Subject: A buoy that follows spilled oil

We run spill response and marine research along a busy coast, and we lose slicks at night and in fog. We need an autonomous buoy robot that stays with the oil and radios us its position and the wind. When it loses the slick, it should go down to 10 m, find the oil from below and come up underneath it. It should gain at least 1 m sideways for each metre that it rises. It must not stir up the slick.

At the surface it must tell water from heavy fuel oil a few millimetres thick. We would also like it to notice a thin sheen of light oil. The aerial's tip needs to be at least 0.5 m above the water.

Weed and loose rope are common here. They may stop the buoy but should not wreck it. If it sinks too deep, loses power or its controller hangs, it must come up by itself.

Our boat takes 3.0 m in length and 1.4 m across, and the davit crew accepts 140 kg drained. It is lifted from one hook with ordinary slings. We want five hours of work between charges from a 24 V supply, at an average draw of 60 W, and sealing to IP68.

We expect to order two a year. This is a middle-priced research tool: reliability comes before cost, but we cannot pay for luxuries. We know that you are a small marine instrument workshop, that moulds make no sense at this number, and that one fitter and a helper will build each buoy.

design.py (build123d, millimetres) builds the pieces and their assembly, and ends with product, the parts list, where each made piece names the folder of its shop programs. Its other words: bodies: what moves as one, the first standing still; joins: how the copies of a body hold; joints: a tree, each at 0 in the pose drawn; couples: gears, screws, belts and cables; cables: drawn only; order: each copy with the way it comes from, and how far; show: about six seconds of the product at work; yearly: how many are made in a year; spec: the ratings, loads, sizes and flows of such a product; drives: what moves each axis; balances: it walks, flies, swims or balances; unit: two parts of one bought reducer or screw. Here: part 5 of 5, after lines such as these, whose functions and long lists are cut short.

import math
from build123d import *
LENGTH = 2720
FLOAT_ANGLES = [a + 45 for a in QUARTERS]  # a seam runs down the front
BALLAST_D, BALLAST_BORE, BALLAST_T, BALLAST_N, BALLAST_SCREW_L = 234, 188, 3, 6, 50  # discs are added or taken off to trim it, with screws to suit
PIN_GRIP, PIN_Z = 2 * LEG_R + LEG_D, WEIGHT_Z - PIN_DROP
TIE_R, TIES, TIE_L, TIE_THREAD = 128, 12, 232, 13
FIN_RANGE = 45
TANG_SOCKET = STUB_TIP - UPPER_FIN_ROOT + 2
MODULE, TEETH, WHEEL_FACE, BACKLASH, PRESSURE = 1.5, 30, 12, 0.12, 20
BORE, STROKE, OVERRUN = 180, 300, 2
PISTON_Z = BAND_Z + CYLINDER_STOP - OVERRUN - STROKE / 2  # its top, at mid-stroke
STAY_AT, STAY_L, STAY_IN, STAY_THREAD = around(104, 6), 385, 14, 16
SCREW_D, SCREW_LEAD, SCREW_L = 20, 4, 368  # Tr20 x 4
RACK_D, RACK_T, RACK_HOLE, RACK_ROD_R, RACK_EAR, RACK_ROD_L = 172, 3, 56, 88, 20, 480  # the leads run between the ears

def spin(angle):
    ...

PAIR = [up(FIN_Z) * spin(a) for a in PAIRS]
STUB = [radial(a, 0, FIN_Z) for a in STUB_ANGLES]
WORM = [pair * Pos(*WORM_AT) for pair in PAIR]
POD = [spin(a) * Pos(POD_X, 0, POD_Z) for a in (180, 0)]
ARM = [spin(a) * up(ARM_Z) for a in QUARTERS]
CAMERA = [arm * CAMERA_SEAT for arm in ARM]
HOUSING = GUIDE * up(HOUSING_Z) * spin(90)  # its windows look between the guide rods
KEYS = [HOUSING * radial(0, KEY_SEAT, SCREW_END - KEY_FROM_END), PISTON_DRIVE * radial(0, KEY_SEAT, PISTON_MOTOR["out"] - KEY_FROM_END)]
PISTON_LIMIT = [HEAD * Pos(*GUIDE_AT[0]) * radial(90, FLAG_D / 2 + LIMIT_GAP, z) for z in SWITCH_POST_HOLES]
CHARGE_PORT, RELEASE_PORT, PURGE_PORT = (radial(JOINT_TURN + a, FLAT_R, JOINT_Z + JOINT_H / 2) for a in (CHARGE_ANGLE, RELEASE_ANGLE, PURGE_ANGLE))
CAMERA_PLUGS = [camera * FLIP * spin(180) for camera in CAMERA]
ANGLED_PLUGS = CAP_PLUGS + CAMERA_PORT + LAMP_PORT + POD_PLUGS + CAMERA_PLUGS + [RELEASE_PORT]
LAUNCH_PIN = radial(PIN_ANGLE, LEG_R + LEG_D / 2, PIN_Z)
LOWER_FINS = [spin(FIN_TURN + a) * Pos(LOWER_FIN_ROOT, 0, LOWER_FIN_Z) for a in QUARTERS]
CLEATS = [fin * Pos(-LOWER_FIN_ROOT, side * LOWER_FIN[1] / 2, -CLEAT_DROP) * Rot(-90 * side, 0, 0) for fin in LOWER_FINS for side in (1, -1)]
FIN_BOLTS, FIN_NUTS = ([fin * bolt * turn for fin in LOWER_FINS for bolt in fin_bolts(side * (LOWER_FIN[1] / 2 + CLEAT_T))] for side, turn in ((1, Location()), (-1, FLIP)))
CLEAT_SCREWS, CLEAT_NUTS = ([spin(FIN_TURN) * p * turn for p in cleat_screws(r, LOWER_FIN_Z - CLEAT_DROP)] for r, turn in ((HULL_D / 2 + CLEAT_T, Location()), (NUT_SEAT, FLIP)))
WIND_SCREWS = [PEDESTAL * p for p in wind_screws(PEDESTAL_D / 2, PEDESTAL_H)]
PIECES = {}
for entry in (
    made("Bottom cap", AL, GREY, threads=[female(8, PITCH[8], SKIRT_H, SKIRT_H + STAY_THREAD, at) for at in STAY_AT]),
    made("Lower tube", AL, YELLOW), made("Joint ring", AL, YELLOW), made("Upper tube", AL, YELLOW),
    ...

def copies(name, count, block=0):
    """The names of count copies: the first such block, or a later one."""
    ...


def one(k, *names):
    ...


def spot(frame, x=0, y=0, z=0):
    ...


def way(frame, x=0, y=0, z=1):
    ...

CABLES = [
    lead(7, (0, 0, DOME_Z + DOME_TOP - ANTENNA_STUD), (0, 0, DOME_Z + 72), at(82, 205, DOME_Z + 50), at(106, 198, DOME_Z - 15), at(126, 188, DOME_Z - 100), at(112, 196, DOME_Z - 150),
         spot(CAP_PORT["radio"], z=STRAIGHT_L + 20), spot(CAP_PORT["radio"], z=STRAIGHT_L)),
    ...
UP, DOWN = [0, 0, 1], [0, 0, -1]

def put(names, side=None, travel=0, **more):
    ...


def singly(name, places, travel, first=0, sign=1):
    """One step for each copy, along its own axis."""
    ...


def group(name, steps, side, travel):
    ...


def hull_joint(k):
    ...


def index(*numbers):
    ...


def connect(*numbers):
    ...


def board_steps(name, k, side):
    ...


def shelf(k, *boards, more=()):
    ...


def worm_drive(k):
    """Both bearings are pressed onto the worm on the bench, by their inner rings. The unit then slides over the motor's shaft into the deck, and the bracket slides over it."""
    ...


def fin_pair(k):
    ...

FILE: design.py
def pod(k):
    """The bearing is pressed into the head by its outer ring, and the shaft slides into it. Nothing on the shaft is glued: the drum lifts off once the spring's screw is out."""
    lower, upper = (one(2 * k + n, "Drum bearing inner", "Drum bearing outer") for n in (0, 1))
    drive = [put(one(k, "Pod motor plate")), put(one(k, "Pod gearbox", "Pod motor", "Pod motor shaft"), DOWN, 20), put(copies("Pod motor screw", 4, k), UP, 20), put(one(k, "Rotor shaft"), UP, 20),
             put(one(k, "Rotor screw"), way(POD[k], 1, 0, 0), 10)]
    head = [put(one(k, "Pod head")), put(one(k, "Pod bearing inner", "Pod bearing outer"), DOWN, 20), put(one(k, "Pod seal"), DOWN, 15), put(copies("Hall switch", 2, k), DOWN, 30),
            *group(f"pod drive {k + 1}", drive, DOWN, 55), put(copies("Pod plate screw", 3, k), DOWN, 12), put(one(k, "Rotor seal"), UP, 40),
            *group(f"dog {k + 1}", [put(one(k, "Drive dog")), put(one(k, "Dog magnet"), UP, 10)], UP, 30), put(one(k, "Dog screw"), way(POD[k], 0, 1, 0), 10)]
    drum = [put(one(k, "Pod drum")), put(lower, DOWN, 70), put(upper, UP, 15), put(one(k, "Drum magnet"), DOWN, 70)]
    cap = [put(one(k, "Drum cap")), put(one(k, "Drum seal"), DOWN, 10)]
    target = [put(one(k, "Target rod")), put(one(k, "Rod foot"), UP, 20), put(one(k, "Target"), DOWN, 20)]
    return [put(one(k, "Pod base"), UP, 60), put(copies("Pod screw", 3, k), DOWN, 20), *connect(13 + k), *group(f"pod head {k + 1}", head, UP, 80), put(copies("Pod head screw", 4, k), UP, 25),
            *group(f"drum {k + 1}", drum, UP, 80), put(copies("Spring washer", 2, k), UP, 10), put(one(k, "Torque spring"), UP, 10), put(copies("Spring screw", 2, k), UP, 20),
            *group(f"drum cap {k + 1}", cap, UP, 15), put(copies("Drum cap screw", 3, k), UP, 15), put(copies("Pod pillar", 4, k), UP, 15), put(one(k, "Pod lid"), UP, 10),
            put(copies("Pod lid screw", 4, k), UP, 20), *group(f"target {k + 1}", target, DOWN, 20)]


def camera(k):
    out, under = way(CAMERA[k]), way(CAMERA[k], z=-1)
    steps = [put(one(k, "Camera can")), *connect(15 + k), *board_steps(f"CCD camera-{k + 1}", 7 + k, out),
             *group(f"window {k + 1}", [put(one(k, "Window")), put(one(k, "Window seal"), under, 12)], out, 20), put(one(k, "Bezel"), out, 15), put(copies("Bezel screw", 6, k), out, 25)]
    return [put(one(k, "Camera arm"), way(ARM[k], 1, 0, 0), 30), put(copies("Arm screw", 4, k), way(ARM[k], 1, 0, 0), 20), *group(f"camera {k + 1}", steps, out, 40),
            put(copies("Camera screw", 3, k), under, 20), put(one(k, "Lamp"), UP, 25), put(one(k, "Lamp nut"), DOWN, 20)]


RACK_STEPS = [
    put("Rack deck-1"), put(copies("Rack rod", 4), DOWN, 25), put(copies("Rack nut", 4), UP, 15),
    *shelf(0, ("Computer-1", 0, UP), ("Radio modem-1", 6, DOWN)), *shelf(1, ("Control board-1", 1, UP)),
    *shelf(2, ("Fin driver board-1", 3, UP), ("Driver board-1", 4, UP), ("Fin driver board-2", 5, UP)),
    *shelf(3, ("Power board-1", 2, UP), more=[put(one(0, "Signal socket", "Power socket"), DOWN, 10), put(copies("Socket screw", 4), DOWN, 10)]), put(copies("Rack nut", 4, 1), DOWN, 20),
]
# The head is built on the bench. Its leads are plugged in while the rack stands open; then the lowest ring and the neck go over it
HEAD_STEPS = [
    put("Drive deck-1"), put(copies("Limit switch", 4), DOWN, 25), put(copies("Limit nut", 4), DOWN, 25), put("Ring dowel-1", UP, 15), *worm_drive(0), *worm_drive(1),
    put(copies("Pod bracket", 2), UP, 10), put(copies("Pod bracket screw", 4), UP, 20),
    put("Fin ring seal-1", UP, 60), put("Fin ring-1", UP, 65), *fin_pair(0), *fin_pair(1), put("Fin ring seal-2", UP, 10),
    *group("top cap", [put("Top cap-1"), *connect(*range(1, 5)), put([*one(0, "Antenna connector", "Main switch", "Relief valve"), "Purge plug-2"], UP, 20),
                       put("Pedestal-1", UP, 10), put(copies("Pedestal screw", 4), UP, 20)], UP, 20),
    put("Spacer seal-4", DOWN, 140), put("Spacer ring-2", DOWN, 140), put("Spacer seal-3", DOWN, 80), *group("rack", RACK_STEPS, DOWN, 90),
    put("Spacer seal-2", DOWN, RACK_ROD_L), put("Spacer ring-1", DOWN, RACK_ROD_L), put("Spacer seal-1", DOWN, RACK_ROD_L),
    *group("neck ring", [put("Neck ring-1"), put(copies("Hull seal", 2, 3), DOWN, 40), *index(3)], DOWN, RACK_ROD_L),
    put(copies("Tie rod", TIES), UP, TIE_L), put(copies("Tie washer", TIES), UP, 15), put(copies("Tie nut", TIES), UP, 15),
    put(copies("Lifting lug", 2), UP, 10), put(copies("Lug screw", 4), UP, 35), put(copies("Lifting eye", 2), UP, 25),
    put(one(0, "Signal plug", "Power plug"), DOWN, 15), put(copies("Plug screw", 4), DOWN, 30),
]
ORDER = [
    put("Bottom cap-1"), put(copies("Hull seal", 2), UP, 40), *index(0),
    *group("cylinder", [put("Cylinder-1"), put("Cylinder seal-1", UP, 20)], DOWN, 130),
    *group("piston", [put("Piston-1"), put(copies("Piston seal", 2), UP, 45), put(copies("Guide band", 2), in_place="opened"), put("Wiper-1", DOWN, 15), put("Sheath seal-1", DOWN, 25),
                      put("Sheath-1", DOWN, 25), put("Sheath plug-1", DOWN, 20), put(one(0, "Lead nut", "Lead screw"), UP, 210), put(copies("Nut screw", 6), UP, 25), put(copies("Guide rod", 2), UP, 20)], DOWN, 570),
    put("End ring-1", DOWN, 160), put("Screen-1", DOWN, 150), put(copies("Cylinder stay", 6), DOWN, STAY_L), put(copies("Stay nut", 6), DOWN, 20),
    put(one(0, "Depth sensor", "Temperature sensor", "Depth switch"), UP, 80),
    *group("head plate", [put("Head plate-1"), put(copies("Guide bush", 2), UP, 15), put("Switch post-1", UP, 10), put("Switch post screw-1", DOWN, 25),
                          *singly("Limit switch", PISTON_LIMIT, 25, 4), *singly("Limit nut", PISTON_LIMIT, 15, 4), put("Leak probe-1", UP, 10), put("Leak probe screw-1", UP, 15),
                          put(one(0, "Potentiometer", "Potentiometer rod"), UP, 200)], UP, 200),  # the rod is screwed into the piston before the plate comes down
    put(copies("Head screw", 6), UP, 70), *[put(one(k, "Thrust bearing inner", "Thrust bearing outer"), UP, 70) for k in range(2)], put("Lock nut-1", UP, 50),
    put("Key-1", way(KEYS[0]), 8), put("Drive housing-1", UP, 70),
    *group("piston drive", [put("Motor plate-1"), put(one(0, "Piston gearbox", "Piston motor", "Piston motor shaft"), UP, 40), put(copies("Piston motor screw", 4), DOWN, 25),
                            put("Key-2", way(KEYS[1]), 8), put("Coupling-1", DOWN, 30)], UP, 70),
    put(copies("Housing screw", 4), UP, 115), put(copies("Coupling screw", 2), way(HOUSING, 1, 0, 0), 40), put(copies("Flag", 2), UP, 20), put(copies("Flag screw", 2), UP, 20),
    put(copies("Column", 4), UP, 70), put("Battery tray-1", UP, 20), put(copies("Battery stud", 4), UP, 30), put(copies("Battery nut", 4), UP, 200),
    put("Battery-1", UP, 200), put("Battery-2", UP, 200), put("Battery tray-2", UP, 30), put(copies("Battery nut", 4, 1), UP, 20),
    put("Battery fuse-1", UP, 10), put(copies("Fuse screw", 2), UP, 15), put("Catalyst-1", UP, 10), put("Catalyst screw-1", UP, 25),
    put("Lower tube-1", UP, 570), *hull_joint(0),
    *group("joint ring", [put("Joint ring-1"), put(copies("Hull seal", 2, 1), DOWN, 40), put(copies("Hull seal", 2, 2), UP, 40), *index(1, 2), *connect(*range(5, 13), 19),
                          put("Charge connector-1", way(CHARGE_PORT), 20), put("Purge plug-1", way(PURGE_PORT), 20)], UP, 320), *hull_joint(1),
    put("Upper tube-1", UP, 200), *hull_joint(2),
    *group("tail", [put("Tail tube-1"), *[put(f"Fin cleat-{k + 1}", way(cleat, 1, 0, 0), 20) for k, cleat in enumerate(CLEATS)],
                    *singly("Cleat screw", CLEAT_SCREWS, 25), *singly("Cleat nut", CLEAT_NUTS, 15)], DOWN, 450), *hull_joint(4),
    *group("guard", [put("Foot ring-1"), put(copies("Guard leg", 4), UP, 10), put(copies("Foot screw", 4), DOWN, 30),
                     *group("tail plate", [put("Tail plate-1"), put(copies("Anode", 2), DOWN, 10), put(copies("Anode screw", 2), DOWN, 30),
                                           put("Release magnet-1", DOWN, 10), put("Magnet screw-1", UP, 30), put("Release shim-1", DOWN, 10)], UP, 30),
                     *[put(disc, UP, 30) for disc in copies("Ballast disc", BALLAST_N)], put(copies("Ballast screw", 4), UP, 75)], DOWN, 70), *hull_joint(5),

    *group("head", HEAD_STEPS, UP, 420), *hull_joint(3), *[put(f"Float stave-{k + 1}", way(spin(a), 1, 0, 0), 60) for k, a in enumerate(FLOAT_ANGLES)], *pod(0), *pod(1),
    put(one(0, "Wind sensor", "Wind sensor head"), UP, 20), *singly("Wind screw", WIND_SCREWS, 35),  # its plug goes down the pedestal and out of the slot; nothing is turned
    put(one(0, "Straight plug", "Antenna plug"), UP, 15), *singly("Angled plug", ANGLED_PLUGS[:13], 12), *singly("Angled plug", [RELEASE_PORT], 15, 17),
    put("Blanking plug-1", way(CHARGE_PORT), 15), put(copies("Post", 4), UP, 20),
    *group("dome plate", [put("Dome plate-1"), put("GPS compass-1", UP, 10), put(copies("GPS screw", 3), DOWN, 15)], UP, 20), put(copies("Post screw", 4), UP, 20),
    *group("dome", [put("Dome-1"), put("Antenna-1", UP, 20), put("Antenna nut-1", DOWN, 15)], UP, 50), put(copies("Dome screw", 8), UP, 20),
    *[step for k in range(4) for step in camera(k)], *singly("Angled plug", CAMERA_PLUGS, 15, 13),
    *[put(f"Lower fin-{k + 1}", way(fin, 1, 0, 0), 70) for k, fin in enumerate(LOWER_FINS)], *singly("Fin bolt", FIN_BOLTS, 45), *singly("Fin nut", FIN_NUTS, 15),
    *singly("Upper fin", STUB, TANG_SOCKET + 5), put(copies("Fin screw", 8), UP, 45), put("Drop weight-1", DOWN, 20), put("Launch pin-1", way(LAUNCH_PIN), PIN_GRIP + 15),
]


def fin_bodies(k, axis):
    return {f"fin pair {axis}": [*copies("Fin stub", 2, k), *copies("Upper fin", 2, k), *copies("Fin screw", 4, k), *copies("Hub dowel", 4, k), *copies("Fin bearing inner", 2, k),
                                 *copies("Stub key", 2, k), *one(k, "Crank", "Worm wheel", "Wheel screw", "Stop lever", "Encoder ring")],
            f"worm {axis}": [*one(k, "Worm", "Worm screw", "Fin motor shaft"), *copies("Worm bearing inner", 2, k)]}


def hinge(name, body, frame, axis, **more):
    return {"name": name, "type": "hinge", "on": "hull", "moves": body, "at": list(spot(frame)), "axis": axis, **more}


# Trim: about 122 kg with leads and paint, and 119 litres at mid-stroke, so it is neutral in sea water. The piston adds or takes 3.9 kg, and the drop weight is
# 7.5 kg in water: without it the buoy rises with 3.6 kg to spare wherever the piston stands, and lifts antenna and GPS clear. The six trim discs are 1.8 kg in water.
# The centre of gravity stays over 150 under the centre of buoyancy. With the piston out, the water stands half way up the drums.
# The hull is closed with the piston in, over a bag of desiccant, and the buoy is launched with the piston out.
SIDES = ("left", "right")
SEALED_ENDS = one(0, "Bottom cap", "Joint ring", "Joint ring", "Neck ring")
product = {
    "name": "SOTAB 1 oil spill tracking buoy",
    "yearly": 2,
    "pieces": PIECES,
    "bodies": {
        "hull": ["Bottom cap-1"], **fin_bodies(0, "A"), **fin_bodies(1, "B"),
        "piston": [*one(0, "Piston", "Wiper", "Sheath", "Sheath seal", "Sheath plug", "Lead nut", "Potentiometer rod"), *copies("Nut screw", 6),
                   *[name for piece in ("Piston seal", "Guide band", "Guide rod", "Flag", "Flag screw") for name in copies(piece, 2)]],
        "lead screw": [*one(0, "Lead screw", "Lock nut", "Coupling", "Piston motor shaft"), *copies("Key", 2), *copies("Coupling screw", 2), *copies("Thrust bearing inner", 2)],
        **{f"{side} drum": [*one(k, "Pod drum", "Drum magnet", "Drum cap", "Drum seal", "Torque spring", "Drive dog", "Dog screw", "Dog magnet", "Rotor shaft", "Rotor screw", "Pod motor shaft", "Pod bearing inner"),
                            *[name for piece in ("Drum bearing inner", "Drum bearing outer", "Spring washer", "Spring screw") for name in copies(piece, 2, k)], *copies("Drum cap screw", 3, k)]
           for k, side in enumerate(SIDES)},
    },
    "joins": [
        *[[stave, "Upper tube-1", "glue"] for stave in copies("Float stave", 4)],  # polyurethane adhesive
        *[[bush, "Head plate-1", "press"] for bush in copies("Guide bush", 2)],
        *[[pin, "Drive deck-1", "press"] for pin in ["Ring dowel-1", *copies("Bracket dowel", 4)]],
        *[[part, f"Cartridge-{k + 1}", "press"] for k in range(4) for part in [*one(k, "Fin bush", "Fin bearing outer"), *copies("Stub seal", 2, k)]],
        *[[*one(k, "Fin bearing inner", "Fin stub"), "press"] for k in range(4)],
        *[[pin, hub, "press"] for k in range(2) for pin, outer in zip(copies("Hub dowel", 4, k), one(k, "Worm wheel", "Worm wheel", "Stop lever", "Stop lever")) for hub in (f"Crank-{k + 1}", outer)],
        *[[pin, ring, "press"] for pin, ring in zip(copies("Index pin", 4), SEALED_ENDS)],
        ["Drop weight-1", "Release magnet-1", "magnet"], ["Release shim-1", "Release magnet-1", "glue"], ["Launch pin-1", "Guard leg-4", "snap"],  # epoxy; the pin's ball
        *[[ring, f"Worm-{k + 1}", "press"] for k in range(2) for ring in copies("Worm bearing inner", 2, k)],
        # the large rings are stretched onto the floors of their grooves, and squeezed there by the bore
        *[[ring, seat, "press"] for k, seat in enumerate(SEALED_ENDS) for ring in copies("Hull seal", 2, k)], *[[ring, "Piston-1", "press"] for ring in copies("Piston seal", 2)],
        *[[*one(k, *pair), "press"] for k in range(2) for pair in (("Rotor seal", "Pod head"), ("Pod bearing outer", "Pod head"), ("Drum magnet", "Pod drum"))],
        *[[ring, f"Pod drum-{k + 1}", "press"] for k in range(2) for ring in copies("Drum bearing outer", 2, k)],
        *[[*one(k, "Encoder ring", "Stop lever"), "glue"] for k in range(2)],  # retaining compound
        *[[switch, f"Pod head-{k + 1}", "glue"] for k in range(2) for switch in copies("Hall switch", 2, k)], *[[*one(k, "Dog magnet", "Drive dog"), "glue"] for k in range(2)],  # epoxy
        *[[*one(k, "Rod foot", holder), "glue"] for k in range(2) for holder in ("Pod base", "Target rod")],  # polyurethane adhesive
        *[[*one(k, "Target rod", "Target"), "glue"] for k in range(2)],  # epoxy
    ],
    "joints": [
        *[hinge(f"fins {axis}", f"fin pair {axis}", PAIR[k], way(PAIR[k], 1, 0, 0), range=[-FIN_RANGE, FIN_RANGE]) for k, axis in enumerate("AB")],
        *[hinge(f"worm {axis}", f"worm {axis}", WORM[k], UP) for k, axis in enumerate("AB")],
        {"name": "buoyancy", "type": "slide", "on": "hull", "moves": "piston", "at": [0, 0, PISTON_Z], "axis": DOWN, "range": [-STROKE / 2, STROKE / 2]},
        hinge("lead screw", "lead screw", HOUSING, UP),
        *[hinge(f"{side} drum", f"{side} drum", POD[k], UP) for k, side in enumerate(SIDES)],
    ],
    "couples": [
        *[{"follows": f"worm {axis}", "drive": f"fins {axis}", "ratio": -TEETH, "between": one(k, "Worm", "Worm wheel")} for k, axis in enumerate("AB")],
        {"follows": "lead screw", "drive": "buoyancy", "ratio": 360 / SCREW_LEAD, "between": one(0, "Lead screw", "Lead nut"), "unit": True},
    ],
    "drives": [
        # 2 N m at 110 rpm through a worm of 30:1 and 29% efficiency is 17 N m at 1.7 A; the driver stops at about 1.2 A, or 12 N m, to spare the worm wheel
        *[{"joint": f"fins {axis}", "by": one(k, "Fin gearbox", "Fin motor shaft"), "rated": 10, "peak": 12, "speed": 22, "brake": False} for k, axis in enumerate("AB")],
        # 8 N m at 75 rpm through Tr20 x 4 at 33% efficiency; at 10 m the sea, the hull's slight vacuum and the seals ask 3.3 kN.
        # It dives 1 kg heavy, 40 past neutral, at 0.26 m/s, and so turns round within 2.5 m, inside the 12.7 m at which the rating is reached
        {"joint": "buoyancy", "by": one(0, "Piston gearbox", "Piston motor shaft"), "rated": 4000, "peak": 6000, "speed": 5, "brake": False},
        *[{"joint": f"{side} drum", "by": one(k, "Pod gearbox", "Pod motor shaft"), "rated": 0.25, "peak": 0.35, "speed": 540, "brake": False} for k, side in enumerate(SIDES)],
    ],
    "balances": True,  # it floats upright; on its foot ring it would tip at 7 degrees, so ashore it hangs from its eyes or lies in a cradle
    "cables": CABLES,
    "order": ORDER,
    "show": [
        {"move": {"left drum": 360, "right drum": 360}, "seconds": 2, "steady": True},
        {"move": {"buoyancy": -40}, "seconds": 1},
        {"light": True, "seconds": 0.5},
        {"move": {"buoyancy": 140, "fins A": 30}, "seconds": 1.5},
        {"move": {"fins A": -30, "fins B": 30}, "seconds": 1.5},
        {"move": {"fins A": 0, "fins B": -30}, "seconds": 1.5},
        {"move": {"fins B": 0, "buoyancy": 0}, "seconds": 1},
    ],
    "spec": {"size": [None, None, LENGTH], "grams": 110000, "volts": 24, "watts": 60, "ip": 68, "run_hours": 5,
             "loads": [{"joint": "buoyancy", "newtons": 3300}, *[{"joint": f"fins {axis}", "newton_metres": 10} for axis in "AB"]]},
}
